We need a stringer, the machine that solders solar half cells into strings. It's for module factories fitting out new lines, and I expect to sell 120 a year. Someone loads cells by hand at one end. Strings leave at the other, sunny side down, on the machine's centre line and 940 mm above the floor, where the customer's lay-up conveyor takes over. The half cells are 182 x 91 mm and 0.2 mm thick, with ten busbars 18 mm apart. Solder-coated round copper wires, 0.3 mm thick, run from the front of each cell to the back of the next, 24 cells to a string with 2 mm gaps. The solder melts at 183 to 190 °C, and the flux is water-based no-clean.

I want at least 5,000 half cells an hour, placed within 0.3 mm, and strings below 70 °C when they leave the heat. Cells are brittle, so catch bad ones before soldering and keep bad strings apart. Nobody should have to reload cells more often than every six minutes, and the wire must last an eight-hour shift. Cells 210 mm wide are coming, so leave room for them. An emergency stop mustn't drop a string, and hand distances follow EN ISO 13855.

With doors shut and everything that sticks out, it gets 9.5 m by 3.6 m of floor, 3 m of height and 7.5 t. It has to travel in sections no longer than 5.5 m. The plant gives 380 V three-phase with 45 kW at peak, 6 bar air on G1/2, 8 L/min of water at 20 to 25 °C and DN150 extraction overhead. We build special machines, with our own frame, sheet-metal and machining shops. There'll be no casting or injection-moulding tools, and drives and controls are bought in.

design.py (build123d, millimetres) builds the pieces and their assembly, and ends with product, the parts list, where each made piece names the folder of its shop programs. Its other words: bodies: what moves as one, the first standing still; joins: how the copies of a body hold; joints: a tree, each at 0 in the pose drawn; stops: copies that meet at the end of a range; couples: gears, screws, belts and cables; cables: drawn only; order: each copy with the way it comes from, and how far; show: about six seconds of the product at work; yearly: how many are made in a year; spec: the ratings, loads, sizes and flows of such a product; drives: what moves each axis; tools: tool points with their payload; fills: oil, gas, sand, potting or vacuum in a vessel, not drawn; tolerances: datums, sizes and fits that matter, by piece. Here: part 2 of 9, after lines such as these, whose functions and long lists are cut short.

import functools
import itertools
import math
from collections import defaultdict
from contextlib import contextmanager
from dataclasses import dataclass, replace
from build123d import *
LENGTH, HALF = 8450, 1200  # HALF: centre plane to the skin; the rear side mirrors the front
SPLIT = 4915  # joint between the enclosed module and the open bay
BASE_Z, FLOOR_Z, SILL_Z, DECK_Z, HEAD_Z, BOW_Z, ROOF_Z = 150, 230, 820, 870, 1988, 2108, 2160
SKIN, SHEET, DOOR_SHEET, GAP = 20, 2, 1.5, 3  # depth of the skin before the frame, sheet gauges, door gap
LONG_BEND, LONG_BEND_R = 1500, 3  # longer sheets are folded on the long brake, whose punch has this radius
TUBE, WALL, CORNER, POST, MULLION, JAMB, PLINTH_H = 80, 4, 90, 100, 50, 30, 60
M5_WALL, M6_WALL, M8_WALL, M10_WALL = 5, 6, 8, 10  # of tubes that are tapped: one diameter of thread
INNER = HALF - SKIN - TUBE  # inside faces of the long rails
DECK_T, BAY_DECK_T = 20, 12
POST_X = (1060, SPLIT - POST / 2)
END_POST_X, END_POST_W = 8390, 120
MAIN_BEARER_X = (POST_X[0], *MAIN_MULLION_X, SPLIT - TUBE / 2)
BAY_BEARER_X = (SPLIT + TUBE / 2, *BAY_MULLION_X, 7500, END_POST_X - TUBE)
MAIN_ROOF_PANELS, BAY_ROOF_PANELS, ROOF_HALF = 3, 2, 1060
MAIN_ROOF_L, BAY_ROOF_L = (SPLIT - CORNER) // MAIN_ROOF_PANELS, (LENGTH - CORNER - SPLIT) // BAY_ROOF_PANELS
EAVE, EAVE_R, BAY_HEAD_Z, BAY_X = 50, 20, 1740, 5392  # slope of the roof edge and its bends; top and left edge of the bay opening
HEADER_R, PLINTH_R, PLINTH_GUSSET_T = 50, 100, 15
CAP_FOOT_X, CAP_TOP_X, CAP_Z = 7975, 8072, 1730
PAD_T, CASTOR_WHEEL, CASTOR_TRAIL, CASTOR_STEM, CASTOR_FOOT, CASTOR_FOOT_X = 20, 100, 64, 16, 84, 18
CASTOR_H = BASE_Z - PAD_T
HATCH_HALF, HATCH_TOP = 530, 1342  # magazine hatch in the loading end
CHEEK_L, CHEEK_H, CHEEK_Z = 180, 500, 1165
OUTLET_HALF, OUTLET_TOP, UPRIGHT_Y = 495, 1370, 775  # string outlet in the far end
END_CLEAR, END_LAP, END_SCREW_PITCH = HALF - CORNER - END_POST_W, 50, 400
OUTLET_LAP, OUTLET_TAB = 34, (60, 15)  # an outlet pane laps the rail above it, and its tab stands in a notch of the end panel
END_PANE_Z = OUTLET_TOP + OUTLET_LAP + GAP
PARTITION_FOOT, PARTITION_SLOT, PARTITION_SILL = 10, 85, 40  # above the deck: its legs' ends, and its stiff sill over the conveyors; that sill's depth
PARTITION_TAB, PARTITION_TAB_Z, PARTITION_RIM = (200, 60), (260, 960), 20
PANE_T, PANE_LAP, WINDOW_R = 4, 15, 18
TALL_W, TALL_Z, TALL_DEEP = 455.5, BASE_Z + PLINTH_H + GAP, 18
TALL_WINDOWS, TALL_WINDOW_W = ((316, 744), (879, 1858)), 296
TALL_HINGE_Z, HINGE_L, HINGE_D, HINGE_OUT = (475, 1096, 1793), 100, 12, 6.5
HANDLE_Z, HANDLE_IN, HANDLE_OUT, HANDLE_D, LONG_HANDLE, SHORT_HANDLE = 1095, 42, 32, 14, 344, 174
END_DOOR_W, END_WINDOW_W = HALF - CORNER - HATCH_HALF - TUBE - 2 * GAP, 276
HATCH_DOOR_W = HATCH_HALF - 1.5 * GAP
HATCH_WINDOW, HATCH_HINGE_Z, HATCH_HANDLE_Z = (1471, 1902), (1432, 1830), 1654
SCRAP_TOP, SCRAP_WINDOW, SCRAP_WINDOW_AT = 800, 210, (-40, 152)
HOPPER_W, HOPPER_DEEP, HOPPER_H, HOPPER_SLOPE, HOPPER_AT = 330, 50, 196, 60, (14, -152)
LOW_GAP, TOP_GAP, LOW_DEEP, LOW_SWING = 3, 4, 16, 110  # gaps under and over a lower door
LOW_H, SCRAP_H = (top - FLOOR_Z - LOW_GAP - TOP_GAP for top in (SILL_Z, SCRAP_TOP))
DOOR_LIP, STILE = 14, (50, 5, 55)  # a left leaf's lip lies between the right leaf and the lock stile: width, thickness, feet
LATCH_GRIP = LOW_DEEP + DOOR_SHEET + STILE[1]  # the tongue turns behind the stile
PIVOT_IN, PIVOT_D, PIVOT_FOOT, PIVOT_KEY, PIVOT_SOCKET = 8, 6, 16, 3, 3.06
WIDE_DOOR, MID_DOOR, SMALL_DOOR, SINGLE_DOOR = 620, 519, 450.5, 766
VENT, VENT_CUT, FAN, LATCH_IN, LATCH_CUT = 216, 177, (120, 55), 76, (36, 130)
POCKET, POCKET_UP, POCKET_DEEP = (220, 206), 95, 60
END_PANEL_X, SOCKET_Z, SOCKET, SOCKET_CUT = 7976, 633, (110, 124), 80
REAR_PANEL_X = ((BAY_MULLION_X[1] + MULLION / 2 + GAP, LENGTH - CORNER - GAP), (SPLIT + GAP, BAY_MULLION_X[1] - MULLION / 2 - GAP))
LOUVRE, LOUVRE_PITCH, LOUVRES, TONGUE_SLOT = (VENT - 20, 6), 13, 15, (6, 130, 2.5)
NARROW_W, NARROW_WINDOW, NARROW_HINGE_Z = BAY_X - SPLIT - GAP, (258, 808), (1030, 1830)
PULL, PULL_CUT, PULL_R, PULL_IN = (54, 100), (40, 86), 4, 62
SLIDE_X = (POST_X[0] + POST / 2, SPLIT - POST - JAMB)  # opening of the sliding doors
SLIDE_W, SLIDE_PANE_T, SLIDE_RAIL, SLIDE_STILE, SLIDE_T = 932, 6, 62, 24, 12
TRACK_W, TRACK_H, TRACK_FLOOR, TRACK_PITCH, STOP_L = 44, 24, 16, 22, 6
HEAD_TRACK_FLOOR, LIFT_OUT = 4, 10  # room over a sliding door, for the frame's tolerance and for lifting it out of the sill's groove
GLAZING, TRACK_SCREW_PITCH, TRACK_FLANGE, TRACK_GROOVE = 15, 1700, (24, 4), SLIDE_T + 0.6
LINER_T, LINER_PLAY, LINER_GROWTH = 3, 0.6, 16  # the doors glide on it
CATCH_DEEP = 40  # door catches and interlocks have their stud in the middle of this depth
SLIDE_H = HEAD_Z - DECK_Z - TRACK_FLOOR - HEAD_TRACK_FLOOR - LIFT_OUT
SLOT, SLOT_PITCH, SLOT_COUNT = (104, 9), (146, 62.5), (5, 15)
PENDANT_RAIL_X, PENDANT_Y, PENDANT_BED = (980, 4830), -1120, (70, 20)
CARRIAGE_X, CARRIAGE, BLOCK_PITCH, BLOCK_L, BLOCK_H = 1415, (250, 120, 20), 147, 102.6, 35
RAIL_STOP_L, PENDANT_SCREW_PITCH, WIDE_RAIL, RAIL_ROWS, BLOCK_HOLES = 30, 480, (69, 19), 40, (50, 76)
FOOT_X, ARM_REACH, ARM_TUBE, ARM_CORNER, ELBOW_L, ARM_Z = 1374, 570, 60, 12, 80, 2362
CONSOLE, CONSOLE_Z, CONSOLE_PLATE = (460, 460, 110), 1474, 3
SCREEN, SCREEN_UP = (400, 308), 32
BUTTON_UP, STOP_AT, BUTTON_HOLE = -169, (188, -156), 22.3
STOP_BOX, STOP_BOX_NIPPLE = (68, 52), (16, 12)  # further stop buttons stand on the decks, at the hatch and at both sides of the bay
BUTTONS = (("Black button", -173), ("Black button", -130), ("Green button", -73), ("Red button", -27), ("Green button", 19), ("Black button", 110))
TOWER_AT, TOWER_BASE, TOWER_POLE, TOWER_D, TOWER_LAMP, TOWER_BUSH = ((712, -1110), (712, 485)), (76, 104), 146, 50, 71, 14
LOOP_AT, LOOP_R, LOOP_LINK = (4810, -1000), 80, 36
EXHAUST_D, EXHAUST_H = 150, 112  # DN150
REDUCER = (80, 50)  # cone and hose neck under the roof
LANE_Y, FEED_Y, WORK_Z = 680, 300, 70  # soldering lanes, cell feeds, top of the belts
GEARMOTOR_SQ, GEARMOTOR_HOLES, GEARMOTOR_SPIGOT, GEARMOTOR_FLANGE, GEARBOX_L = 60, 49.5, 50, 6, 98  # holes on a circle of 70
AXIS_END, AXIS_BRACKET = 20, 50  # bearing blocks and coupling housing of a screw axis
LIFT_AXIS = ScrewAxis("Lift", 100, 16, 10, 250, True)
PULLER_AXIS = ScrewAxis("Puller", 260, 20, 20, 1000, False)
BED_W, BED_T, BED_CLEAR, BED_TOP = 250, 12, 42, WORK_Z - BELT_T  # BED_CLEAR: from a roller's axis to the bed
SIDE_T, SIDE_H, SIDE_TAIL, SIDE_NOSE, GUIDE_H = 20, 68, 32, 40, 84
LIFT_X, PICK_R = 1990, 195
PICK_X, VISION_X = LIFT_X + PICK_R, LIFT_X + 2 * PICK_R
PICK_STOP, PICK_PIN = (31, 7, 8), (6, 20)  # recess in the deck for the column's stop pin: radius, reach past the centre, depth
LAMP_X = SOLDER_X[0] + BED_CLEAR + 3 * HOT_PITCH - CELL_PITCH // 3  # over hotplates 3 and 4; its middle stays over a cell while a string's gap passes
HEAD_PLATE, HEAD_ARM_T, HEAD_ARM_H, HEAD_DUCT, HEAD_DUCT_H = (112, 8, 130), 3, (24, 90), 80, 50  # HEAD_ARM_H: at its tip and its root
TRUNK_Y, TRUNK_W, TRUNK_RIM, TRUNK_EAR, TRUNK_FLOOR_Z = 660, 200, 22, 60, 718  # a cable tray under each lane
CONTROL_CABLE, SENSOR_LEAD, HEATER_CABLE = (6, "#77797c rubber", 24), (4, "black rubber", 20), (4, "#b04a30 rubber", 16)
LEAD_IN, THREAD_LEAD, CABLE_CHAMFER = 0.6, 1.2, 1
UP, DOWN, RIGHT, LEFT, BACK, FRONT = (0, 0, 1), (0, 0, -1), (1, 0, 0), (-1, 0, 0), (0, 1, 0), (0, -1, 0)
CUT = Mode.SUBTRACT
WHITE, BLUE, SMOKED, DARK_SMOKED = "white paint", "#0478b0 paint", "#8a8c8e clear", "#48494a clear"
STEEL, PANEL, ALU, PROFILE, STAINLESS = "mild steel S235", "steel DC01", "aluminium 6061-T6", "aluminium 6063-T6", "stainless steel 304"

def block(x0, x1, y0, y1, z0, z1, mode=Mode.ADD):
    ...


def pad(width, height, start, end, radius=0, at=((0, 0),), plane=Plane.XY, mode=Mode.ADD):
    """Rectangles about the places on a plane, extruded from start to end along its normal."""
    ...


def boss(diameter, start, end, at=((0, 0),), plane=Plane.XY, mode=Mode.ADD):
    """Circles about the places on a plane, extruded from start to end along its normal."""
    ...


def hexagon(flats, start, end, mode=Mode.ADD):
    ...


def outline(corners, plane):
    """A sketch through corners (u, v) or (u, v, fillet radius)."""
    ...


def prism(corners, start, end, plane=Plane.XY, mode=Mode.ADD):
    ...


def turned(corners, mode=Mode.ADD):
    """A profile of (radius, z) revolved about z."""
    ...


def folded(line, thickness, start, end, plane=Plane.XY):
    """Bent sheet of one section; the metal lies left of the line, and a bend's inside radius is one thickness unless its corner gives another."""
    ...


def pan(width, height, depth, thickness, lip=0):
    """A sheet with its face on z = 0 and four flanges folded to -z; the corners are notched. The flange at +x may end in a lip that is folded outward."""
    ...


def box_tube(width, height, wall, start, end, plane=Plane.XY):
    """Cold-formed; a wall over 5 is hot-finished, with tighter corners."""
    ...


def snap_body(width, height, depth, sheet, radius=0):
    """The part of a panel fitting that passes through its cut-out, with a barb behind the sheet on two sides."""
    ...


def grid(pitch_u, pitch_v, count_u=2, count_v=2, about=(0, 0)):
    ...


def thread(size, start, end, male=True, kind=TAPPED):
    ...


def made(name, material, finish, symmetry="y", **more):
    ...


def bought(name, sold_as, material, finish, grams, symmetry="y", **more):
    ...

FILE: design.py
@made("Outlet rail", STEEL, WHITE)
def make_outlet_rail():
    with BuildPart() as part:
        box_tube(TUBE, MULLION, M5_WALL, -END_CLEAR, END_CLEAR, Plane.XZ)
    return part.part


@made("Partition rail", STEEL, WHITE)
def make_partition_rail():
    with BuildPart() as part:
        box_tube(TUBE, MULLION, 3, -INNER, INNER, Plane.XZ)
    return part.part


@made("End upright", STEEL, WHITE)
def make_end_upright():
    with BuildPart() as part:
        box_tube(TUBE, TUBE, WALL, 0, HEAD_Z - OUTLET_TOP - MULLION)
    return part.part


@made("Main kick bar", STEEL, WHITE, "z")
def make_main_kick_bar():
    with BuildPart() as part:
        pad(SKIN, SKIN, 0, SPLIT - POST_X[0] + POST / 2, plane=Plane.YZ)
    return part.part


@made("Bay kick bar", STEEL, WHITE, "z")
def make_bay_kick_bar():
    with BuildPart() as part:
        pad(SKIN, SKIN, 0, LENGTH - CORNER - SPLIT, plane=Plane.YZ)
    return part.part


@made("Door jamb", STEEL, WHITE)
def make_door_jamb():
    with BuildPart() as part:
        box_tube(JAMB, SKIN, 1.5, 0, SILL_Z - FLOOR_Z)
    return part.part


@made("Lock stile", STEEL, WHITE)
def make_lock_stile():
    """It stands behind the meeting edges of a pair of doors, with its face on z = 0."""
    (width, thickness, foot), half = STILE, (SILL_Z - FLOOR_Z) / 2
    with BuildPart() as part:
        folded([(half, -foot), (half, 0), (-half, 0), (-half, -foot)], thickness, -width / 2, width / 2, Plane.YZ)
    return part.part


@made("Castor pad", STEEL, WHITE)
def make_castor_pad():
    with BuildPart() as part:
        pad(120, 120, -PAD_T, 0, 6)
    return part.part


@made("Jack pad", STEEL, WHITE)
def make_jack_pad():
    with BuildPart() as part:
        pad(84, 100, -PAD_T, 0, 6)
    return part.part


CASTOR = "levelling castor 100, stem M16, 1500 kg"
CASTOR_AXLE = [(-CASTOR_TRAIL, CASTOR_WHEEL / 2)]


@bought("Castor body", CASTOR, "aluminium", "#eeeeea paint", 1900, threads=[thread(CASTOR_STEM, (0, 0, CASTOR_H), (0, 0, CASTOR_H + 18))])
def make_castor_body():
    """A cast bell over the levelling pad, with two cheeks that carry the wheel."""
    skirt, tail, crown = CASTOR_FOOT / 2 + 8, -CASTOR_TRAIL - 30, CASTOR_H - 12
    with BuildPart() as part:
        prism([(tail, 20, 26), (CASTOR_FOOT_X, 20), (CASTOR_FOOT_X, crown), (-38, crown, 20), (tail, 62, 26)], -38, 38, Plane.XZ)
        fillet([edge for cheek in part.faces().filter_by(Axis.Y) for edge in cheek.edges()], 5)
        bell = outline([(0, 20), (skirt, 20), (skirt, 44, 8), (skirt - 10, 54, 8), (skirt - 14, crown, 14), (0, crown)], Plane.XZ.shift_origin((CASTOR_FOOT_X, 0, 0)))
        revolve(bell, Axis((CASTOR_FOOT_X, 0, 0), UP))
        boss(72, crown, CASTOR_H)  # swivel head
        boss(CASTOR_STEM, CASTOR_H, CASTOR_H + 18)
        boss(CASTOR_WHEEL + 6, -28, 28, CASTOR_AXLE, Plane.XZ, CUT)
        pad(54, 28, CASTOR_FOOT_X - 25, CASTOR_FOOT, 4, [(0, 74)], Plane.YZ, CUT)  # window for the thumb wheel
        boss(16, 20, 60, [(CASTOR_FOOT_X, 0)], mode=CUT)
        boss(22, -41, 41, CASTOR_AXLE, Plane.XZ)
    return part.part


@bought("Castor wheel", CASTOR, "PA6", "black plastic", 700)
def make_castor_wheel():
    """The wheel, and the levelling pad with its spindle and thumb wheel, screwed down to the floor."""
    foot = [(CASTOR_FOOT_X, 0)]
    with BuildPart() as part:
        boss(CASTOR_WHEEL, -26, 26, CASTOR_AXLE, Plane.XZ)
        fillet(part.edges().filter_by(GeomType.CIRCLE), 6)
        boss(22, -26, 26, CASTOR_AXLE, Plane.XZ, CUT)
        boss(CASTOR_FOOT, 0, 17, foot)
        boss(16, 17, 60, foot)
        boss(45, 60, 84, foot)
    return part.part


@made("Feed deck", STEEL, WHITE)
def make_feed_deck():
    with BuildPart() as part:
        block(0, POST_X[0] - 1, 1 - HATCH_HALF, HATCH_HALF - 1, -DECK_T, 0)
    return part.part


@made("Main deck", STEEL, WHITE)
def make_main_deck():
    with BuildPart() as part:
        block(0, SPLIT - POST_X[0], 1 - INNER, INNER - 1, -DECK_T, 0)
        for x in (LIFT_X, PICK_X):
            boss(GEARMOTOR_SPIGOT, -DECK_T, 0, grid(0, 2 * FEED_Y, 1, 2, (x - POST_X[0], 0)), mode=CUT)
        for hand in (-1, 1):
            prism(pick_stop_recess(hand), -PICK_STOP[2], 0, mode=CUT)
    return part.part


def pick_stop_recess(hand):
    """Half a ring round a pick column; its ends stop the arm 8 degrees past each end of its swing."""
    radius, reach, _ = PICK_STOP
    corners = ((-radius, reach, 4), (-radius, -radius, radius - 1), (radius, -radius, radius - 1), (radius, reach, 4))
    return [(PICK_X - POST_X[0] + u, hand * (FEED_Y - v), r) for u, v, r in corners]


@made("Bay deck", STEEL, WHITE)
def make_bay_deck():
    with BuildPart() as part:
        block(0, END_POST_X - TUBE / 2 - SPLIT - 1, 1 - INNER, INNER - 1, -BAY_DECK_T, 0)
        block(0, END_POST_X + TUBE / 2 - SPLIT, 1 - END_CLEAR, END_CLEAR - 1, -BAY_DECK_T, 0)
    return part.part


@made("Main floor", PANEL, WHITE)
def make_main_floor():
    with BuildPart() as part:
        block(0, SPLIT - POST_X[0], -INNER, INNER, 0, SHEET)
    return part.part


@made("Bay floor", PANEL, WHITE)
def make_bay_floor():
    with BuildPart() as part:
        block(0, END_POST_X - TUBE / 2 - SPLIT, -INNER, INNER, 0, SHEET)
        block(0, END_POST_X + TUBE / 2 - SPLIT, -END_CLEAR, END_CLEAR, 0, SHEET)
    return part.part


@made("Feed floor", PANEL, WHITE)
def make_feed_floor():
    with BuildPart() as part:
        block(0, POST_X[0] - 2.5 * TUBE, -INNER, INNER, -SHEET, 0)
    return part.part


def cable_tray(bearer_x, deck_thickness):
    """Its sides rise in ears to the deck bearers; x as on the machine."""
    half, ear = TRUNK_W / 2, DECK_Z - deck_thickness - TUBE - TRUNK_FLOOR_Z
    folded([(-half, ear), (-half, 0), (half, 0), (half, ear)], DOOR_SHEET, bearer_x[0] - TRUNK_EAR / 2, bearer_x[-1] + TRUNK_EAR / 2, Plane.YZ)
    for near, far in zip(bearer_x, bearer_x[1:]):
        block(near + TRUNK_EAR / 2, far - TRUNK_EAR / 2, -TRUNK_W, TRUNK_W, TRUNK_RIM, ear, CUT)
        pad(20, 8, 0, ear, at=grid((far - near) / 2, TRUNK_W, about=((near + far) / 2, 0)), mode=CUT)  # side outlets
        pad(6, 30, 0, ear, at=grid((far - near) / 3, TRUNK_W / 2, 3, 2, ((near + far) / 2, 0)), mode=CUT)  # for cable ties


@made("Main cable tray", PANEL, WHITE)
def make_main_cable_tray():
    with BuildPart() as part:
        cable_tray(MAIN_BEARER_X, DECK_T)
    return part.part


@made("Bay cable tray", PANEL, WHITE)
def make_bay_cable_tray():
    with BuildPart() as part:
        cable_tray(BAY_BEARER_X, BAY_DECK_T)
    return part.part


# ---- Pieces: fixed skin ----
@made("Main plinth", STEEL, BLUE)
def make_main_plinth():
    with BuildPart() as part:
        box_tube(SKIN, PLINTH_H, 1.5, 0, SPLIT - CORNER, Plane.YZ)
    return part.part


@made("Bay plinth", STEEL, BLUE)
def make_bay_plinth():
    with BuildPart() as part:
        box_tube(SKIN, PLINTH_H, 1.5, 0, LENGTH - CORNER - SPLIT, Plane.YZ)
    return part.part


@made("Plinth gusset", STEEL, BLUE, "z")
def make_plinth_gusset():
    with BuildPart() as part:
        block(0, PLINTH_R - 20, 0, PLINTH_R - 20, -PLINTH_GUSSET_T / 2, PLINTH_GUSSET_T / 2)
        boss(2 * PLINTH_R, -PLINTH_GUSSET_T / 2, PLINTH_GUSSET_T / 2, [(PLINTH_R, PLINTH_R)], mode=CUT)
    return part.part


@made("Header face", PANEL, BLUE)
def make_header_face():
    y, top = HALF - SHEET, ROOF_Z - SHEET - HEAD_Z
    with BuildPart() as part:
        prism([(-y, 0), (y, 0), (y, top, HEADER_R), (-y, top, HEADER_R)], 0, SHEET, Plane.YZ)
    return part.part


@made("Header band", PANEL, BLUE)
def make_header_band():
    top = ROOF_Z - HEAD_Z
    with BuildPart() as part:
        folded([(HALF, 0), (HALF, top, HEADER_R), (-HALF, top, HEADER_R), (-HALF, 0)], SHEET, 0, CORNER, Plane.YZ)
    return part.part


def fascia_line(foot):
    """Section of a fascia from its flange on the roof to the return at its foot; v is 0 at the door heads."""
    top = ROOF_Z - HEAD_Z
    return [(HALF - ROOF_HALF, top), (EAVE, top, EAVE_R), (0, top - EAVE, EAVE_R), (0, foot), (SKIN, foot)]


@made("Main fascia", PANEL, WHITE, "x")
def make_main_fascia():
    half = (SPLIT - CORNER - GAP) / 2
    with BuildPart() as part:
        folded(fascia_line(0), SHEET, -half, half, Plane.YZ)
    return part.part


@made("Bay fascia", PANEL, WHITE, None)
def make_bay_fascia():
    with BuildPart() as part:
        folded(fascia_line(BAY_HEAD_Z - HEAD_Z), SHEET, 0, LENGTH - CORNER - SPLIT, Plane.YZ)
        block(0, BAY_X + GAP - SPLIT, 0, SKIN, BAY_HEAD_Z - HEAD_Z, 0, CUT)  # notch for the narrow door
    return part.part


@made("Bay fascia mirrored", PANEL, WHITE, "x")
def make_bay_fascia_mirrored():
    return mirror(make_bay_fascia(), about=Plane.YZ)


@made("Fascia cap", PANEL, BLUE, "z")
def make_fascia_cap():
    right, top = LENGTH - CORNER - CAP_FOOT_X, ROOF_Z - EAVE - CAP_Z
    with BuildPart() as part:
        prism([(0, 0, 6), (right, 0), (right, top), (CAP_TOP_X - CAP_FOOT_X, top, 6)], -SHEET / 2, SHEET / 2)
    return part.part


@made("Corner panel", PANEL, WHITE, "x")
def make_corner_panel():
    with BuildPart() as part:
        pan(LENGTH - CORNER - END_PANEL_X, SILL_Z - FLOOR_Z, SKIN, DOOR_SHEET)
        pad(SOCKET_CUT, SOCKET_CUT, -DOOR_SHEET, 0, at=[(0, SOCKET_Z - (FLOOR_Z + SILL_Z) / 2)], mode=CUT)
    return part.part


def rear_panel(span):
    """Closes a room under the bay that holds no gear; the cooling air leaves through its slots."""
    width = span[1] - span[0]
    pan(width, SILL_Z - FLOOR_Z, SKIN, DOOR_SHEET)
    pad(*LOUVRE, -DOOR_SHEET, 0, at=grid(width / 2, LOUVRE_PITCH, 2, LOUVRES), mode=CUT)


@made("Short rear panel", PANEL, WHITE)
def make_short_rear_panel():
    with BuildPart() as part:
        rear_panel(REAR_PANEL_X[0])
    return part.part


@made("Long rear panel", PANEL, WHITE)
def make_long_rear_panel():
    with BuildPart() as part:
        rear_panel(REAR_PANEL_X[1])
    return part.part


@bought("Service socket", "panel service socket 230 V 10 A with 30 mA residual current trip and flap lid, snap-in", "PA6", "#9a9c9e plastic", 160, "x")
def make_service_socket():
    with BuildPart() as part:
        pad(*SOCKET, 0, 5, 6)
        pad(84, 88, 5, 10, 6, [(0, -8)])  # lid
        boss(10, -36, 36, [(44, 6)], Plane.YZ)  # its hinge
        snap_body(SOCKET_CUT, SOCKET_CUT, 40, DOOR_SHEET)
    return part.part


@made("End panel", PANEL, WHITE)
def make_end_panel():
    with BuildPart() as part:
        pan(2 * (HALF - CORNER), DECK_Z - FLOOR_Z, SKIN, DOOR_SHEET)
        notches = grid(2 * OUTLET_HALF + OUTLET_TAB[0], 0, 2, 1, (0, (DECK_Z - FLOOR_Z) / 2))
        pad(OUTLET_TAB[0] + 4 * GAP, SKIN, -SKIN, 2 * PANE_T + 0.5 - SKIN, at=notches, mode=CUT)
    return part.part


@made("Hatch cheek", PANEL, WHITE, "z")
def make_hatch_cheek():
    with BuildPart() as part:
        folded([(0, -30), (0, 0), (CHEEK_L, 0), (CHEEK_L, -30)][::-1], SHEET, -CHEEK_H / 2, CHEEK_H / 2)
    return part.part


@made("Partition", PANEL, WHITE, "x")
def make_partition():
    """A fixed guard between the open bay and the string shears. Its face lies on z = 0, toward the bay; y = 0 on the deck."""
    top, sill, (tab, depth), r = HEAD_Z - DECK_Z, PARTITION_SLOT + DOOR_SHEET, PARTITION_TAB, LONG_BEND_R
    relief = r + DOOR_SHEET + 0.5
    with BuildPart() as part:
        folded([(top, -PARTITION_RIM), (top, 0, r), (sill, 0, r), (sill, PARTITION_SILL, r), (PARTITION_FOOT, PARTITION_SILL)], DOOR_SHEET, relief - INNER, INNER - relief, Plane.YZ)
        for y in PARTITION_TAB_Z:
            folded([(INNER, -depth), (INNER, 0, r), (-INNER, 0, r), (-INNER, -depth)], DOOR_SHEET, -y - tab / 2, tab / 2 - y, Plane.XZ)
        pad(BED_W + 2 * (SIDE_T + GAP), 2 * sill, PARTITION_SILL - relief, PARTITION_SILL, at=grid(LANE_Y, 0, 3, 1), mode=CUT)  # the strings pass with 15 over the belts
    return part.part


@made("End pane", "PC", "clear")
def make_end_pane():
    with BuildPart() as part:
        pad(2 * (END_CLEAR + END_LAP), HEAD_Z - END_PANE_Z - GAP, 0, PANE_T, 5)
    return part.part


@made("Outlet pane", "PC", "clear", "z")
def make_outlet_pane():
    """x = 0 on the edge of the outlet, y = 0 on the deck."""
    far, top, (tab, drop) = OUTLET_HALF - END_CLEAR - END_LAP, OUTLET_TOP + OUTLET_LAP - DECK_Z, OUTLET_TAB
    with BuildPart() as part:
        prism([(0, GAP - drop, 5), (0, top, 5), (far, top, 5), (far, GAP, 5), (-tab, GAP, 6), (-tab, GAP - drop, 5)], -PANE_T, PANE_T)
    return part.part


@made("Main roof panel", PANEL, WHITE)
def make_main_roof_panel():
    with BuildPart() as part:
        pad(MAIN_ROOF_L - 1, 2 * ROOF_HALF - 2, 0, SHEET)
    return part.part


@made("Tower roof panel", PANEL, WHITE)
def make_tower_roof_panel():
    with BuildPart() as part:
        pad(MAIN_ROOF_L - 1, 2 * ROOF_HALF - 2, 0, SHEET)
    return part.part


@made("Exhaust roof panel", PANEL, WHITE)
def make_exhaust_roof_panel():
    middle = CORNER + 2.5 * MAIN_ROOF_L
    with BuildPart() as part:
        pad(MAIN_ROOF_L - 1, 2 * ROOF_HALF - 2, 0, SHEET)
        boss(EXHAUST_D, 0, SHEET, grid(0, 2 * LANE_Y, 1, 2, (LAMP_X - middle, 0)), mode=CUT)
    return part.part


@bought("Exhaust reducer", "steel duct reducer DN150 to DN80, weld-in", "steel", WHITE, 1500)
def make_exhaust_reducer():
    wide, narrow, (cone, neck) = EXHAUST_D / 2, HEAD_DUCT / 2, REDUCER
    skin = [(wide, EXHAUST_H), (wide, -SKIN), (narrow, -cone), (narrow, -cone - neck)]
    with BuildPart() as part:
        turned(skin + [(r - SHEET, z) for r, z in skin[::-1]])
    return part.part


@made("Bay roof panel", PANEL, WHITE)
def make_bay_roof_panel():
    with BuildPart() as part:
        pad(BAY_ROOF_L - 1, 2 * ROOF_HALF - 2, 0, SHEET)
    return part.part


# ---- Pieces: doors; each lies with its face on z = 0, outward is +z, up is +y, and it is hinged at -x ----
def pivoted_door(width, height, lip=0):
    """A tab at each end of the flange beside the pivot rod holds it midway between rail and sill; the upper one is filed to suit the welded opening."""
    pan(width, height, LOW_DEEP, DOOR_SHEET, lip)
    pad(DOOR_SHEET, height + 2 * LOW_GAP, -LOW_DEEP, -PIVOT_IN, at=[((DOOR_SHEET - width) / 2, 0)])


def lower_door(width, vent=True, latch=False):
    pivoted_door(width, LOW_H, 0 if latch else DOOR_LIP)
    if vent:
        pad(VENT_CUT, VENT_CUT, -DOOR_SHEET, 0, mode=CUT)
    if latch:
        pad(*LATCH_CUT, -DOOR_SHEET, 0, at=[(width / 2 - LATCH_IN, 0)], mode=CUT)


@made("Wide door", PANEL, WHITE)
def make_wide_door():
    with BuildPart() as part:
        lower_door(WIDE_DOOR)
    return part.part


@made("Wide latch door", PANEL, WHITE)
def make_wide_latch_door():
    with BuildPart() as part:
        lower_door(WIDE_DOOR, latch=True)
    return part.part


def outlet_slots():
    pad(*LOUVRE, -DOOR_SHEET, 0, at=grid(0, LOUVRE_PITCH, 1, LOUVRES), mode=CUT)  # the fans' air leaves here


@made("Slotted door", PANEL, WHITE)
def make_slotted_door():
    with BuildPart() as part:
        lower_door(WIDE_DOOR, vent=False)
        outlet_slots()
    return part.part


@made("Slotted latch door", PANEL, WHITE)
def make_slotted_latch_door():
    with BuildPart() as part:
        lower_door(WIDE_DOOR, vent=False, latch=True)
        outlet_slots()
    return part.part


@made("Middle door", PANEL, WHITE)
def make_middle_door():
    with BuildPart() as part:
        lower_door(MID_DOOR)
    return part.part


@made("Middle latch door", PANEL, WHITE)
def make_middle_latch_door():
    with BuildPart() as part:
        lower_door(MID_DOOR, latch=True)
    return part.part


@made("Small latch door", PANEL, WHITE)
def make_small_latch_door():
    with BuildPart() as part:
        lower_door(SMALL_DOOR, latch=True)
    return part.part


@made("Single door", PANEL, WHITE)
def make_single_door():
    with BuildPart() as part:
        lower_door(SINGLE_DOOR, latch=True)
    return part.part


@made("Pocket door", PANEL, WHITE, None)
def make_pocket_door():
    with BuildPart() as part:
        lower_door(SMALL_DOOR, vent=False)
        pad(*POCKET, -DOOR_SHEET, 0, 6, [(0, POCKET_UP)], mode=CUT)
    return part.part


@made("Door pocket", PANEL, "#b4b6b8 paint", "x")
def make_door_pocket():
    with BuildPart() as part:
        pan(POCKET[0] + 6, POCKET[1] + 6, POCKET_DEEP, DOOR_SHEET)
    return part.part


@made("Scrap door", PANEL, WHITE, None)
def make_scrap_door():
    with BuildPart() as part:
        pivoted_door(HATCH_DOOR_W, SCRAP_H)
        pad(SCRAP_WINDOW, SCRAP_WINDOW, -DOOR_SHEET, 0, 8, [SCRAP_WINDOW_AT], mode=CUT)
    return part.part


@made("Scrap door mirrored", PANEL, WHITE, "x")
def make_scrap_door_mirrored():
    return mirror(make_scrap_door(), about=Plane.YZ)


@made("Scrap pane", "PC", "#2a2a2c plastic", "x")
def make_scrap_pane():
    with BuildPart() as part:
        pane(SCRAP_WINDOW, SCRAP_WINDOW)
    return part.part


@made("Hopper", PANEL, WHITE, "x")
def make_hopper():
    half, relief = HOPPER_W / 2 + DOOR_SHEET, 2 * DOOR_SHEET + 1
    with BuildPart() as part:
        folded([(HOPPER_H, HOPPER_DEEP), (HOPPER_SLOPE, HOPPER_DEEP), (0, DOOR_SHEET)], DOOR_SHEET, relief - half, half - relief, Plane.YZ)
        folded([(half, 0), (half, HOPPER_DEEP), (-half, HOPPER_DEEP), (-half, 0)], DOOR_SHEET, -HOPPER_H, -HOPPER_SLOPE - relief, Plane.XZ)
        for start in (-half, half - DOOR_SHEET):  # the cheeks follow the slope
            prism([(0, 0), (HOPPER_H, 0), (HOPPER_H, HOPPER_DEEP - relief), (HOPPER_SLOPE - relief, HOPPER_DEEP - relief), (0, DOOR_SHEET)], start, start + DOOR_SHEET, Plane.YZ)
    return part.part


@made("Pivot rod", "stainless steel 303", "stainless steel", threads=[thread(PIVOT_D, (0, 0, 0), (0, 0, -PIVOT_FOOT))])
def make_pivot_rod():
    with BuildPart() as part:
        boss(PIVOT_D, -PIVOT_FOOT, DECK_Z - FLOOR_Z)
        chamfer(part.edges().filter_by(GeomType.CIRCLE), LEAD_IN)
        hexagon(PIVOT_SOCKET, DECK_Z - FLOOR_Z - PIVOT_KEY, DECK_Z - FLOOR_Z, CUT)  # socket for the key, with room for the broach's chips
        boss(PIVOT_KEY, DECK_Z - FLOOR_Z - 2 * PIVOT_KEY, DECK_Z - FLOOR_Z, mode=CUT)
    return part.part


@bought("Filter fan", "cabinet filter fan with flat grille 216, cut-out 177, snap-in, 24 V 6 W", "ABS", "#8e8e8c plastic", 700, "x")
def make_filter_fan():
    with BuildPart() as part:
        pad(VENT, VENT, 0, 5, 4)
        pad(*LOUVRE, 1.5, 5, at=grid(0, LOUVRE_PITCH, 1, LOUVRES), mode=CUT)  # louvres over the filter mat
        snap_body(VENT_CUT, VENT_CUT, 30, DOOR_SHEET)
        pad(FAN[0], FAN[0], -FAN[1], 0, 8)
        boss(FAN[0] - 6, -FAN[1], -20, mode=CUT)
        boss(50, 2 - FAN[1], -20)
    return part.part


LATCH = "flush quarter-turn key latch 50 x 150 with pull handle, snap-in"


@bought("Latch housing", LATCH, "PA6", "#77797b plastic", 150, "x")
def make_latch_housing():
    with BuildPart() as part:
        pad(50, 150, 0, 4, 8)
        pad(22, 48, 4, 10, 5, grid(0, 76, 1, 2))  # handle, folded in
        snap_body(*LATCH_CUT, 14, DOOR_SHEET)
        boss(22, -LATCH_GRIP, 8)
        boss(12.1, -LATCH_GRIP, 8, mode=CUT)
        pad(4, 4, -LATCH_GRIP - 3, 0, at=[(14, -12), (-12, 14)])  # stops for the tongue
    return part.part


@bought("Latch cam", LATCH, "steel", "zinc steel", 70)
def make_latch_cam():
    with BuildPart() as part:
        boss(12, -LATCH_GRIP - 3, 8)
        pad(2, 8, 2, 8, mode=CUT)  # key slot
        pad(LATCH_IN + 26, 20, -LATCH_GRIP - 3, -LATCH_GRIP, 6, [(LATCH_IN / 2 + 1, 0)])  # tongue
    return part.part


@bought("Door catch", "magnetic door catch 80 x 40 with M6 stud, 2 x 4 kg", "PA6 and ferrite", "black plastic", 70, "x", threads=[thread(6, (0, 0, 0), (0, 0, -8))])
def make_door_catch():
    with BuildPart() as part:
        pad(80, CATCH_DEEP, 0, 16, 3)
        boss(6, -8, 0)
    return part.part


@bought("Door interlock", "coded safety door switch with latching magnet, M6 stud, 24 V, 2 OSSD", "PBT", "#c0281e plastic", 90, "x", threads=[thread(6, (0, 0, 0), (0, 0, -8))])
def make_door_interlock():
    with BuildPart() as part:
        pad(88, CATCH_DEEP, 0, 22, 3)
        boss(6, -8, 0)
    return part.part


@bought("Track interlock", "coded safety door switch with offset head for two sliding doors, range 25, M6 stud, 24 V, 2 OSSD", "PBT", "black plastic", 160, "x",
        threads=[thread(6, (0, 0, 0), (0, 0, -8))])
def make_track_interlock():
    with BuildPart() as part:
        pad(60, CATCH_DEEP, 0, TRACK_H + 22, 3)
        block(-24, 24, 0, CATCH_DEEP / 2 + TRACK_FLANGE[0] + 2, TRACK_H + 2, TRACK_H + 22)  # the head reaches under the track
        boss(6, -8, 0)
    return part.part


def glazed_door(width, foot, windows, window_width):
    """A door from the height foot up to the door head, with windows given as (bottom, top) above the floor."""
    middle = (foot + HEAD_Z - GAP) / 2
    pan(width, HEAD_Z - GAP - foot, TALL_DEEP, DOOR_SHEET)
    for low, high in windows:
        pad(window_width, high - low, -DOOR_SHEET, 0, WINDOW_R, [(0, (low + high) / 2 - middle)], mode=CUT)


def pane(width, height):
    pad(width + 2 * PANE_LAP, height + 2 * PANE_LAP, -PANE_T, 0, WINDOW_R)


@made("Corner door", PANEL, WHITE, None)
def make_corner_door():
    left, foot, radius = -TALL_W / 2, (TALL_Z + GAP - HEAD_Z) / 2, PLINTH_R - GAP
    with BuildPart() as part:
        glazed_door(TALL_W, TALL_Z, TALL_WINDOWS, TALL_WINDOW_W)
        inset = LONG_BEND_R + DOOR_SHEET + 0.5  # the corner follows the plinth gusset, and the flanges stop short of it
        prism([(left, foot), (left + radius, foot), (left + radius, foot + inset), (left + inset, foot + inset, radius - inset - 1), (left + inset, foot + radius), (left, foot + radius)], -TALL_DEEP, 0, mode=CUT)
    return part.part


@made("Corner door mirrored", PANEL, WHITE, "x")
def make_corner_door_mirrored():
    return mirror(make_corner_door(), about=Plane.YZ)


@made("Folding door", PANEL, WHITE, None)
def make_folding_door():
    with BuildPart() as part:
        glazed_door(TALL_W, TALL_Z, TALL_WINDOWS, TALL_WINDOW_W)
    return part.part


@made("Folding door mirrored", PANEL, WHITE, "x")
def make_folding_door_mirrored():
    return mirror(make_folding_door(), about=Plane.YZ)


@made("End door", PANEL, WHITE, None)
def make_end_door():
    with BuildPart() as part:
        glazed_door(END_DOOR_W, FLOOR_Z + GAP, TALL_WINDOWS, END_WINDOW_W)
    return part.part


@made("End door mirrored", PANEL, WHITE, "x")
def make_end_door_mirrored():
    return mirror(make_end_door(), about=Plane.YZ)


@made("Hatch door", PANEL, WHITE, None)
def make_hatch_door():
    with BuildPart() as part:
        glazed_door(HATCH_DOOR_W, HATCH_TOP, [HATCH_WINDOW], TALL_WINDOW_W)
    return part.part


@made("Hatch door mirrored", PANEL, WHITE, "x")
def make_hatch_door_mirrored():
    return mirror(make_hatch_door(), about=Plane.YZ)


@made("Narrow door", PANEL, WHITE)
def make_narrow_door():
    with BuildPart() as part:
        pan(NARROW_W, HEAD_Z - DECK_Z - 2 * GAP, TALL_DEEP, DOOR_SHEET)
        pad(*NARROW_WINDOW, -DOOR_SHEET, 0, 40, mode=CUT)
        pad(*PULL_CUT, -DOOR_SHEET, 0, at=[(NARROW_W / 2 - PULL_IN, 0)], mode=CUT)
    return part.part


@made("Upper pane", "PC", SMOKED)
def make_upper_pane():
    low, high = TALL_WINDOWS[1]
    with BuildPart() as part:
        pane(TALL_WINDOW_W, high - low)
    return part.part


@made("Lower pane", "PC", DARK_SMOKED)
def make_lower_pane():
    low, high = TALL_WINDOWS[0]
    with BuildPart() as part:
        pane(TALL_WINDOW_W, high - low)
    return part.part


@made("Hatch pane", "PC", SMOKED)
def make_hatch_pane():
    with BuildPart() as part:
        pane(TALL_WINDOW_W, HATCH_WINDOW[1] - HATCH_WINDOW[0])
    return part.part


@made("Narrow pane", "PC", SMOKED)
def make_narrow_pane():
    with BuildPart() as part:
        pane(*NARROW_WINDOW)
    return part.part


HINGE = "lift-off flag hinge 100 x 12, weld-on, 40 kg a pair"


@bought("Hinge pin leaf", HINGE, "steel", "zinc steel", 85, "x")
def make_hinge_pin_leaf():
    with BuildPart() as part:
        boss(HINGE_D, 0, HINGE_L / 2, plane=Plane.XZ)
        block(-GAP / 2, GAP / 2, -HINGE_L / 2, 0, -HINGE_OUT - 36, 0)
        boss(6, -30, 0, plane=Plane.XZ)
    return part.part


@bought("Fold hinge pin leaf", HINGE, "steel", "zinc steel", 65, "x")
def make_fold_hinge_pin_leaf():
    with BuildPart() as part:
        boss(HINGE_D, 0, HINGE_L / 2, plane=Plane.XZ)
        block(-GAP / 2, GAP / 2, -HINGE_L / 2, 0, -HINGE_OUT - TALL_DEEP, 0)
        boss(6, -30, 0, plane=Plane.XZ)
    return part.part


@bought("Hinge socket leaf", HINGE, "steel", "zinc steel", 60, "x")
def make_hinge_socket_leaf():
    with BuildPart() as part:
        boss(HINGE_D, -HINGE_L / 2, 0, plane=Plane.XZ)
        block(-GAP / 2, GAP / 2, 0, HINGE_L / 2, -HINGE_OUT - TALL_DEEP, 0)
        boss(6.1, -32, 0, plane=Plane.XZ, mode=CUT)
    return part.part


def bar_handle(span):
    with BuildLine(Plane.YZ, mode=Mode.PRIVATE) as path:
        FilletPolyline((-span / 2, 0), (-span / 2, HANDLE_OUT), (span / 2, HANDLE_OUT), (span / 2, 0), radius=HANDLE_D)
    with BuildSketch(mode=Mode.PRIVATE) as section:
        with Locations((0, -span / 2)):
            Circle(HANDLE_D / 2)
    sweep(section.sketch, path.line)


@bought("Long handle", "bow handle 14 x 344, tapped M6", "aluminium", "aluminium", 160)
def make_long_handle():
    with BuildPart() as part:
        bar_handle(LONG_HANDLE)
    return part.part


@bought("Short handle", "bow handle 14 x 174, tapped M6", "aluminium", "aluminium", 90)
def make_short_handle():
    with BuildPart() as part:
        bar_handle(SHORT_HANDLE)
    return part.part


def flush_pull(sheet):
    pad(*PULL, 0, 2.5, 6)
    snap_body(*PULL_CUT, 10, sheet, PULL_R)
    pad(PULL_CUT[0] - 3.2, PULL_CUT[1] - 3.2, 0, 2.5, PULL_R / 2, mode=CUT)
    pad(PULL_CUT[0] - 3.2, PULL_CUT[1] - 3.2, -10, -8.5, PULL_R / 2)


@bought("Pane pull", "flush pull 54 x 100, snap-in, for 6 mm panes", "ABS", "black plastic", 20)
def make_pane_pull():
    with BuildPart() as part:
        flush_pull(SLIDE_PANE_T)
    return part.part


@bought("Door pull", "flush pull 54 x 100, snap-in, for sheet", "ABS", "black plastic", 20)
def make_door_pull():
    with BuildPart() as part:
        flush_pull(DOOR_SHEET)
    return part.part


def track_bar():
    half = (SLIDE_X[1] - SLIDE_X[0]) / 2
    block(-half, half, -TRACK_W / 2, TRACK_W / 2, 0, TRACK_H)
    block(-half, half, 0, TRACK_W / 2 + TRACK_FLANGE[0], 0, TRACK_FLANGE[1])


def track_grooves(floor):
    pad(SLIDE_X[1] - SLIDE_X[0], TRACK_GROOVE, floor, TRACK_H, at=grid(0, TRACK_PITCH, 1, 2), mode=CUT)


@made("Door track", PROFILE, "aluminium", "x")
def make_door_track():
    with BuildPart() as part:
        track_bar()
        track_grooves(HEAD_TRACK_FLOOR)
    return part.part


@made("Sill track", PROFILE, "aluminium", "x")
def make_sill_track():
    with BuildPart() as part:
        track_bar()
        pad(SLIDE_X[1] - SLIDE_X[0], TRACK_PITCH + TRACK_GROOVE, TRACK_FLOOR - LINER_T, TRACK_H, mode=CUT)
    return part.part

@made("Track liner", "UHMW-PE", "white plastic")
def make_track_liner():
    with BuildPart() as part:
        pad(SLIDE_X[1] - SLIDE_X[0] - LINER_GROWTH, TRACK_PITCH + TRACK_GROOVE - LINER_PLAY, TRACK_FLOOR - LINER_T, TRACK_H)
        track_grooves(TRACK_FLOOR)
        pad(STOP_L + LINER_PLAY, TRACK_GROOVE, 0, TRACK_H, at=grid(0, TRACK_PITCH, 1, 2), mode=CUT)  # the door stops hold it at its middle
    return part.part


@made("Track jamb", STEEL, WHITE)
def make_track_jamb():
    with BuildPart() as part:
        box_tube(JAMB, 60, 2, 0, HEAD_Z - DECK_Z)
    return part.part


@made("Track stop", "rubber", "black rubber", "x")
def make_track_stop():
    half, rib = (TRACK_PITCH + TRACK_GROOVE) / 2, TRACK_H - TRACK_FLOOR
    with BuildPart() as part:
        block(-half, half, -LINER_T, rib + STOP_L, -STOP_L / 2, STOP_L / 2)
        block(TRACK_GROOVE - half, half - TRACK_GROOVE, -LINER_T, rib, -STOP_L, STOP_L, CUT)  # it straddles the liner's rib
    return part.part


@made("Sliding pane", "PC", SMOKED)
def make_sliding_pane():
    half = SLIDE_PANE_T / 2
    with BuildPart() as part:
        pad(SLIDE_W - 2 * (SLIDE_STILE - GLAZING), SLIDE_H - 2 * (SLIDE_RAIL - GLAZING), -half, half)
        with BuildSketch():
            with GridLocations(*SLOT_PITCH, *SLOT_COUNT):
                SlotOverall(*SLOT)
        extrude(amount=half, both=True, mode=CUT)
        pad(*PULL_CUT, -half, half, PULL_R, [(PULL_IN - SLIDE_W / 2, 0)], mode=CUT)
    return part.part


@made("Sliding door frame", PANEL, WHITE)
def make_sliding_door_frame():
    with BuildPart() as part:
        pan(SLIDE_W, SLIDE_H, SLIDE_T, DOOR_SHEET)
        pad(SLIDE_W - 2 * SLIDE_STILE, SLIDE_H - 2 * SLIDE_RAIL, -DOOR_SHEET, 0, GAP, mode=CUT)
    return part.part


# ---- Pieces: pendant and roof fittings ----
@made("Pendant rail bed", STEEL, WHITE)
def make_pendant_rail_bed():
    with BuildPart() as part:
        pad(PENDANT_RAIL_X[1] - PENDANT_RAIL_X[0], PENDANT_BED[0], 0, PENDANT_BED[1])
    return part.part


GUIDE = "wide profile rail 35 with two carriages, 69 x 19 x 3790, 29.8 kN"


def rail_section(play):
    flank = WIDE_RAIL[0] / 2 + play
    half = [(flank, -play), (flank, 9), (flank - 2.7, 11), (flank - 2.7, 13), (flank, 15), (flank, WIDE_RAIL[1] + play)]
    return half + [(-u, v) for u, v in half[::-1]]


@bought("Pendant rail", GUIDE, "bearing steel", "ground steel", 36800)
def make_pendant_rail():
    half = (PENDANT_RAIL_X[1] - PENDANT_RAIL_X[0]) / 2 - RAIL_STOP_L
    with BuildPart() as part:
        prism(rail_section(0), -half, half, Plane.YZ)
    return part.part


@bought("Pendant rail block", GUIDE, "bearing steel", "ground steel", 1100)
def make_pendant_rail_block():
    with BuildPart() as part:
        pad(78, 100, 4, BLOCK_H)
        pad(BLOCK_L, 98, 4, BLOCK_H - 1.5)  # end caps with wipers
        prism(rail_section(0.1), -BLOCK_L / 2, BLOCK_L / 2, Plane.YZ, CUT)
    return part.part


@made("Pendant rail stop", ALU, "dark grey paint")
def make_pendant_rail_stop():
    with BuildPart() as part:
        pad(RAIL_STOP_L, PENDANT_BED[0], 0, 30)
    return part.part


@made("Pendant carriage", ALU, "aluminium")
def make_pendant_carriage():
    with BuildPart() as part:
        pad(*CARRIAGE[:2], 0, CARRIAGE[2], 6)
    return part.part


ARM = "support arm system 60 with swivel foot, two elbows, swivel coupling and control enclosure 460 x 460 x 110"
FOOT_Z = ROOF_Z + PENDANT_BED[1] + BLOCK_H + CARRIAGE[2]
COUPLING_Z = CONSOLE_Z + CONSOLE[1] / 2


@bought("Arm foot", ARM, "aluminium", "#e4e4e2 paint", 900)
def make_arm_foot():
    with BuildPart() as part:
        pad(112, 112, 0, 10, 12)
        boss(92, 10, 40)
        boss(50.2, 10, 40, mode=CUT)
        pad(20, 72, 0, 10, 8, [(0, 26)], mode=CUT)  # cable way
    return part.part


def arm_elbow(y, hand, foot, level):
    half = ARM_TUBE / 2 + 6
    corners = [(half, foot), (half, level - 15, 40), (-15, level + half, 40), (-ELBOW_L, level + half), (-ELBOW_L, level - half), (-half, level - half, 14), (-half, foot)]
    with BuildPart(mode=Mode.PRIVATE) as elbow:
        prism([(y + hand * u, *rest) for u, *rest in corners], -half, half, Plane.YZ)
        mouths = elbow.faces().sort_by(Axis.Z)[0].edges() + elbow.faces().sort_by(Axis.Y, reverse=hand < 0)[0].edges()
        fillet([edge for flank in elbow.faces().filter_by(Axis.X) for edge in flank.edges() if edge not in mouths], ARM_CORNER + 3)
    return elbow.part


@bought("Support arm", ARM, "aluminium", "#e4e4e2 paint", 5200)
def make_support_arm():
    level, end, half = ARM_Z - FOOT_Z, COUPLING_Z + 30 - FOOT_Z, ARM_TUBE / 2
    elbows = [arm_elbow(0, 1, 40, level), arm_elbow(-ARM_REACH, -1, level - ELBOW_L, level)]
    with BuildPart() as part:
        boss(50, 10, 40)
        add(elbows)
        pad(ARM_TUBE, ARM_TUBE, half, ARM_REACH - half, ARM_CORNER, [(0, level)], Plane.XZ)
        pad(ARM_TUBE, ARM_TUBE, end, level - half, ARM_CORNER, [(0, -ARM_REACH)])
        boss(96, end, end + 30, [(0, -ARM_REACH)])  # upper half of the coupling
        boss(50.2, end, end + 25, [(0, -ARM_REACH)], mode=CUT)
        with BuildLine(Plane.YZ) as cable_way:
            FilletPolyline((0, 0), (0, level), (-ARM_REACH, level), (-ARM_REACH, end), radius=half)
        with BuildSketch():
            Circle(22)
        sweep(path=cable_way.line, mode=CUT)
    return part.part


@bought("Console enclosure", ARM, "aluminium", "#d4d5d6 paint", 5600)
def make_console_enclosure():
    width, height, depth = CONSOLE
    with BuildPart() as part:
        pad(width, height, -depth / 2, depth / 2, 16)
        pad(width - 50, height - 50, 3 - depth / 2, depth / 2, 6, mode=CUT)
        pad(width - 20, height - 20, depth / 2 - CONSOLE_PLATE, depth / 2, 6, mode=CUT)  # rebate for the front plate
        for hand in (-1, 1):  # grab bars on their corner lugs
            pad(34, 30, depth / 2 - 34, depth / 2 - 4, 6, grid(0, height - 30, 1, 2, (hand * (width / 2 + 9), 0)))
            boss(18, 30 - height / 2, height / 2 - 30, [(hand * (width / 2 + 15), depth / 2 - 19)], Plane.XZ)
        boss(108, -height / 2 - 30, -height / 2, plane=Plane.XZ)  # lower half of the coupling
        boss(50, -height / 2 - 55, -height / 2 - 30, plane=Plane.XZ)
        boss(40, -height, 0, plane=Plane.XZ, mode=CUT)  # cable way
    return part.part


@bought("Coupling lever", ARM, "zinc", "black paint", 70)
def make_coupling_lever():
    with BuildPart() as part:
        boss(18, 0, 24)
        prism([(-7, 14), (7, 12), (62, 52, 4), (54, 62, 4), (-7, 24)], -6, 6, Plane.YZ)
    return part.part


@made("Console plate", "aluminium 5052-H32", WHITE)
def make_console_plate():
    with BuildPart() as part:
        pad(CONSOLE[0] - 21, CONSOLE[1] - 21, -CONSOLE_PLATE, 0, 6)
        pad(SCREEN[0] - 16, SCREEN[1] - 16, -CONSOLE_PLATE, 0, at=[(0, SCREEN_UP)], mode=CUT)
        boss(BUTTON_HOLE, -CONSOLE_PLATE, 0, [STOP_AT, *[(x, BUTTON_UP) for _, x in BUTTONS]], mode=CUT)
    return part.part


@bought("Touch screen", "touch panel computer 19 inch with spring clips, 24 V 45 W", "glass and aluminium", "black plastic", 4800)
def make_touch_screen():
    with BuildPart() as part:
        pad(*SCREEN, 0, 4, 4)
        snap_body(SCREEN[0] - 16, SCREEN[1] - 16, 20, CONSOLE_PLATE)
        pad(SCREEN[0] - 40, SCREEN[1] - 40, -55, 0, 4)
    return part.part


@bought("Button ring", "fixing ring M22 x 1.5 for panel buttons", "PA6", "black plastic", 3, threads=[thread(22, (0, 0, 0), (0, 0, -6), male=False)])
def make_button_ring():
    with BuildPart() as part:
        boss(29, -6, 0)
        boss(22, -6, 0, mode=CUT)
    return part.part


def panel_button():
    barb = BUTTON_HOLE / 2 + 0.5
    turned([(0, 11), (11.25, 11), (11.25, 8), (14.75, 8), (14.75, 0), (11, 0), (11, -CONSOLE_PLATE), (barb, -CONSOLE_PLATE), (11, -8), (9.8, -8), (9.8, 0), (8.5, 0), (8.5, -47), (0, -47)])


@bought("Black button", "push button 22 mm, black, snap-in, 1 NO, 24 V", "PA6", "black plastic", 22)
def make_black_button():
    with BuildPart() as part:
        panel_button()
    return part.part


@bought("Green button", "push button 22 mm, green, lit, snap-in, 1 NO, 24 V", "PA6", "#109060 plastic", 22)
def make_green_button():
    with BuildPart() as part:
        panel_button()
    return part.part


@bought("Red button", "push button 22 mm, red, snap-in, 1 NC, 24 V", "PA6", "#b01828 plastic", 22)
def make_red_button():
    with BuildPart() as part:
        panel_button()
    return part.part


STOP_BUTTON = "emergency stop button 22 mm, 40 mm head, twist release, 2 NC, with yellow collar"


@bought("Emergency stop collar", STOP_BUTTON, "PA6", "#f0c818 plastic", 46, threads=[thread(22, (0, 0, 0), (0, 0, -47))])
def make_emergency_stop_collar():
    with BuildPart() as part:
        turned([(0, -47), (11, -47), (11, 0), (32, 0), (32, 4), (16, 8), (16, 20), (0, 20)])
    return part.part


@bought("Emergency stop head", STOP_BUTTON, "PA6", "#c0281e plastic", 14)
def make_emergency_stop_head():
    with BuildPart() as part:
        turned([(0, 20), (12, 20), (20, 27), (20, 39, 6), (0, 39)])
    return part.part


STOP_STATION = "emergency stop station in a yellow box 68 x 68, with cable gland M16 in its floor, 40 mm head, twist release, 2 NC"


@bought("Emergency stop box", STOP_STATION, "PC", "#f0c818 plastic", 170, threads=[thread(STOP_BOX_NIPPLE[0], (0, 0, 0), (0, 0, -STOP_BOX_NIPPLE[1]))])
def make_emergency_stop_box():
    side, depth = STOP_BOX
    with BuildPart() as part:
        pad(side, side, 0, depth, 8)
        fillet(part.edges().group_by(Axis.Z)[-1], 3)
        boss(32, depth, depth + 20)
        boss(STOP_BOX_NIPPLE[0], -STOP_BOX_NIPPLE[1], 0)
    return part.part


@bought("Emergency stop box head", STOP_STATION, "PA6", "#c0281e plastic", 14)
def make_emergency_stop_box_head():
    return make_emergency_stop_head()


TOWER = "light tower 50 mm, 3 segments, on a buzzer base, LED 24 V 4 W"


@bought("Tower base", TOWER, "aluminium", "#dcdcdc paint", 420)
def make_tower_base():
    side, height = TOWER_BASE
    with BuildPart() as part:
        pad(side, side, 0, height, 5)
        pad(side + 36, 30, 0, 4, 5)  # feet
        boss(TOWER_D - 4, height, height + TOWER_POLE)
        boss(TOWER_BUSH - 0.4, -3 * SHEET, 0)  # lines the cable's hole in the roof
        boss(CONTROL_CABLE[0], -3 * SHEET, 0, mode=CUT)
    return part.part


@bought("Amber lamp", TOWER, "PC", "#f0a010 plastic", 50)
def make_amber_lamp():
    with BuildPart() as part:
        boss(TOWER_D, 0, TOWER_LAMP)
    return part.part


@bought("Green lamp", TOWER, "PC", "#109a28 plastic", 50)
def make_green_lamp():
    with BuildPart() as part:
        boss(TOWER_D, 0, TOWER_LAMP)
    return part.part


@bought("Red lamp", TOWER, "PC", "#b01414 plastic", 55)
def make_red_lamp():
    with BuildPart() as part:
        turned([(0, 0), (TOWER_D / 2, 0), (TOWER_D / 2, TOWER_LAMP, 6), (0, TOWER_LAMP)])
    return part.part


@bought("Cable loop", "drag chain 25 x 38 inside, R 62, with end bracket", "PA6", "black plastic", 520)
def make_cable_loop():
    with BuildPart() as part:
        for wall, mode in ((0, Mode.ADD), (5.5, CUT)):
            outer, inner, half = LOOP_R - wall, LOOP_R - LOOP_LINK + wall, 25 - wall
            with BuildSketch(Plane.XZ, mode=Mode.PRIVATE) as bend:
                with Locations((0, LOOP_R)):
                    Circle(outer)
                    Circle(inner, mode=CUT)
                    Rectangle(LOOP_R, 2 * LOOP_R, align=(Align.MAX, Align.CENTER), mode=CUT)
            extrude(bend.sketch, half, both=True, mode=mode)
            prism([(0, LOOP_R + outer), (-185 - wall, LOOP_R + outer - 24), (-180 - wall, LOOP_R + inner - 20), (0, LOOP_R + inner)], -half, half, Plane.XZ, mode)
            block(-120, 0, -half, half, wall, LOOP_LINK - wall, mode)
        block(-160, -120, -25, 25, 0, 4)  # bracket
    return part.part


# ---- Pieces: bought axes, gearmotors and bearings ----
def servo_case(square, length, face, plane, at):
    """A servo motor behind the height face on a plane, with its encoder cover and plugs."""
    (u, v), cover = at, 0.3 * square
    pad(square, square, face - length + cover, face, 0.1 * square, [at], plane)
    pad(square - 4, square - 4, face - length, face - length + cover, 0.1 * square, [at], plane)
    for back in (length - cover - 2, length / 2):
        pad(18, 18, face - back, face - back + 12, 2, [(u + square / 2, v)], plane)


def axis_base(axis):
    half, centre, start = axis.width / 2, [(0, axis.centre)], -AXIS_END - AXIS_BRACKET
    block(-AXIS_END, axis.run + AXIS_END, -half, half, 0, axis.top - 6)
    block(0, axis.run, 12 - half, half - 12, 14, axis.top, CUT)
    block(0, axis.run, -half, half, axis.top - 20, axis.top, CUT)
    block(0, axis.run, 9 - half, half - 9, axis.centre - 4, axis.centre + 4, CUT)  # ball tracks
    pad(axis.motor, axis.motor, start, -AXIS_END, 4, centre, Plane.YZ)
    block(start + 6, -AXIS_END - 2, -22, 22, axis.centre - 22, axis.top + 20, CUT)  # window over the coupling
    boss(14.1, start, axis.run + AXIS_END - 4, centre, Plane.YZ, CUT)


def axis_table(axis):
    half, end = axis.width / 2, axis.table / 2
    block(-end, end, 12.1 - half, half - 12.1, 16, axis.top)
    block(-end, end, 9.1 - half, half - 9.1, axis.centre - 3.9, axis.centre + 3.9)
    block(-end, end, -half, half, axis.top - 18, axis.top)
    boss(axis.screw + 0.1, -end, end, [(0, axis.centre)], Plane.YZ, CUT)  # ball nut


def axis_screw(axis):
    """The screw with its journals, the coupling and the motor's shaft."""
    start = -AXIS_END - AXIS_BRACKET
    boss(axis.screw, 0, axis.run, plane=Plane.YZ)
    boss(14, start - axis.motor, axis.run + AXIS_END - 5, plane=Plane.YZ)
    boss(40, start + 8, -AXIS_END - 4, plane=Plane.YZ)


def axis_motor(axis):
    servo_case(axis.motor, axis.motor_length, 0, Plane.YZ, (0, 0))
    boss(14.2, -axis.motor - 1, 0, plane=Plane.YZ, mode=CUT)


@bought("Lift axis base", LIFT_AXIS.sold_as, "aluminium and steel", "aluminium", 2100)
def make_lift_axis_base():
    with BuildPart() as part:
        axis_base(LIFT_AXIS)
    return part.part


@bought("Lift axis table", LIFT_AXIS.sold_as, "aluminium and steel", "blackened steel", 900)
def make_lift_axis_table():
    with BuildPart() as part:
        axis_table(LIFT_AXIS)
    return part.part


@bought("Lift ball screw", LIFT_AXIS.sold_as, "bearing steel", "ground steel", 600)
def make_lift_ball_screw():
    with BuildPart() as part:
        axis_screw(LIFT_AXIS)
    return part.part


@bought("Lift servo motor", LIFT_AXIS.sold_as, "aluminium and steel", "black paint", 1360, "z")
def make_lift_servo_motor():
    with BuildPart() as part:
        axis_motor(LIFT_AXIS)
    return part.part


@bought("Puller axis base", PULLER_AXIS.sold_as, "aluminium and steel", "aluminium", 3100)
def make_puller_axis_base():
    with BuildPart() as part:
        axis_base(PULLER_AXIS)
    return part.part


@bought("Puller axis table", PULLER_AXIS.sold_as, "aluminium and steel", "blackened steel", 900)
def make_puller_axis_table():
    with BuildPart() as part:
        axis_table(PULLER_AXIS)
    return part.part


@bought("Puller ball screw", PULLER_AXIS.sold_as, "bearing steel", "ground steel", 1150)
def make_puller_ball_screw():
    with BuildPart() as part:
        axis_screw(PULLER_AXIS)
    return part.part
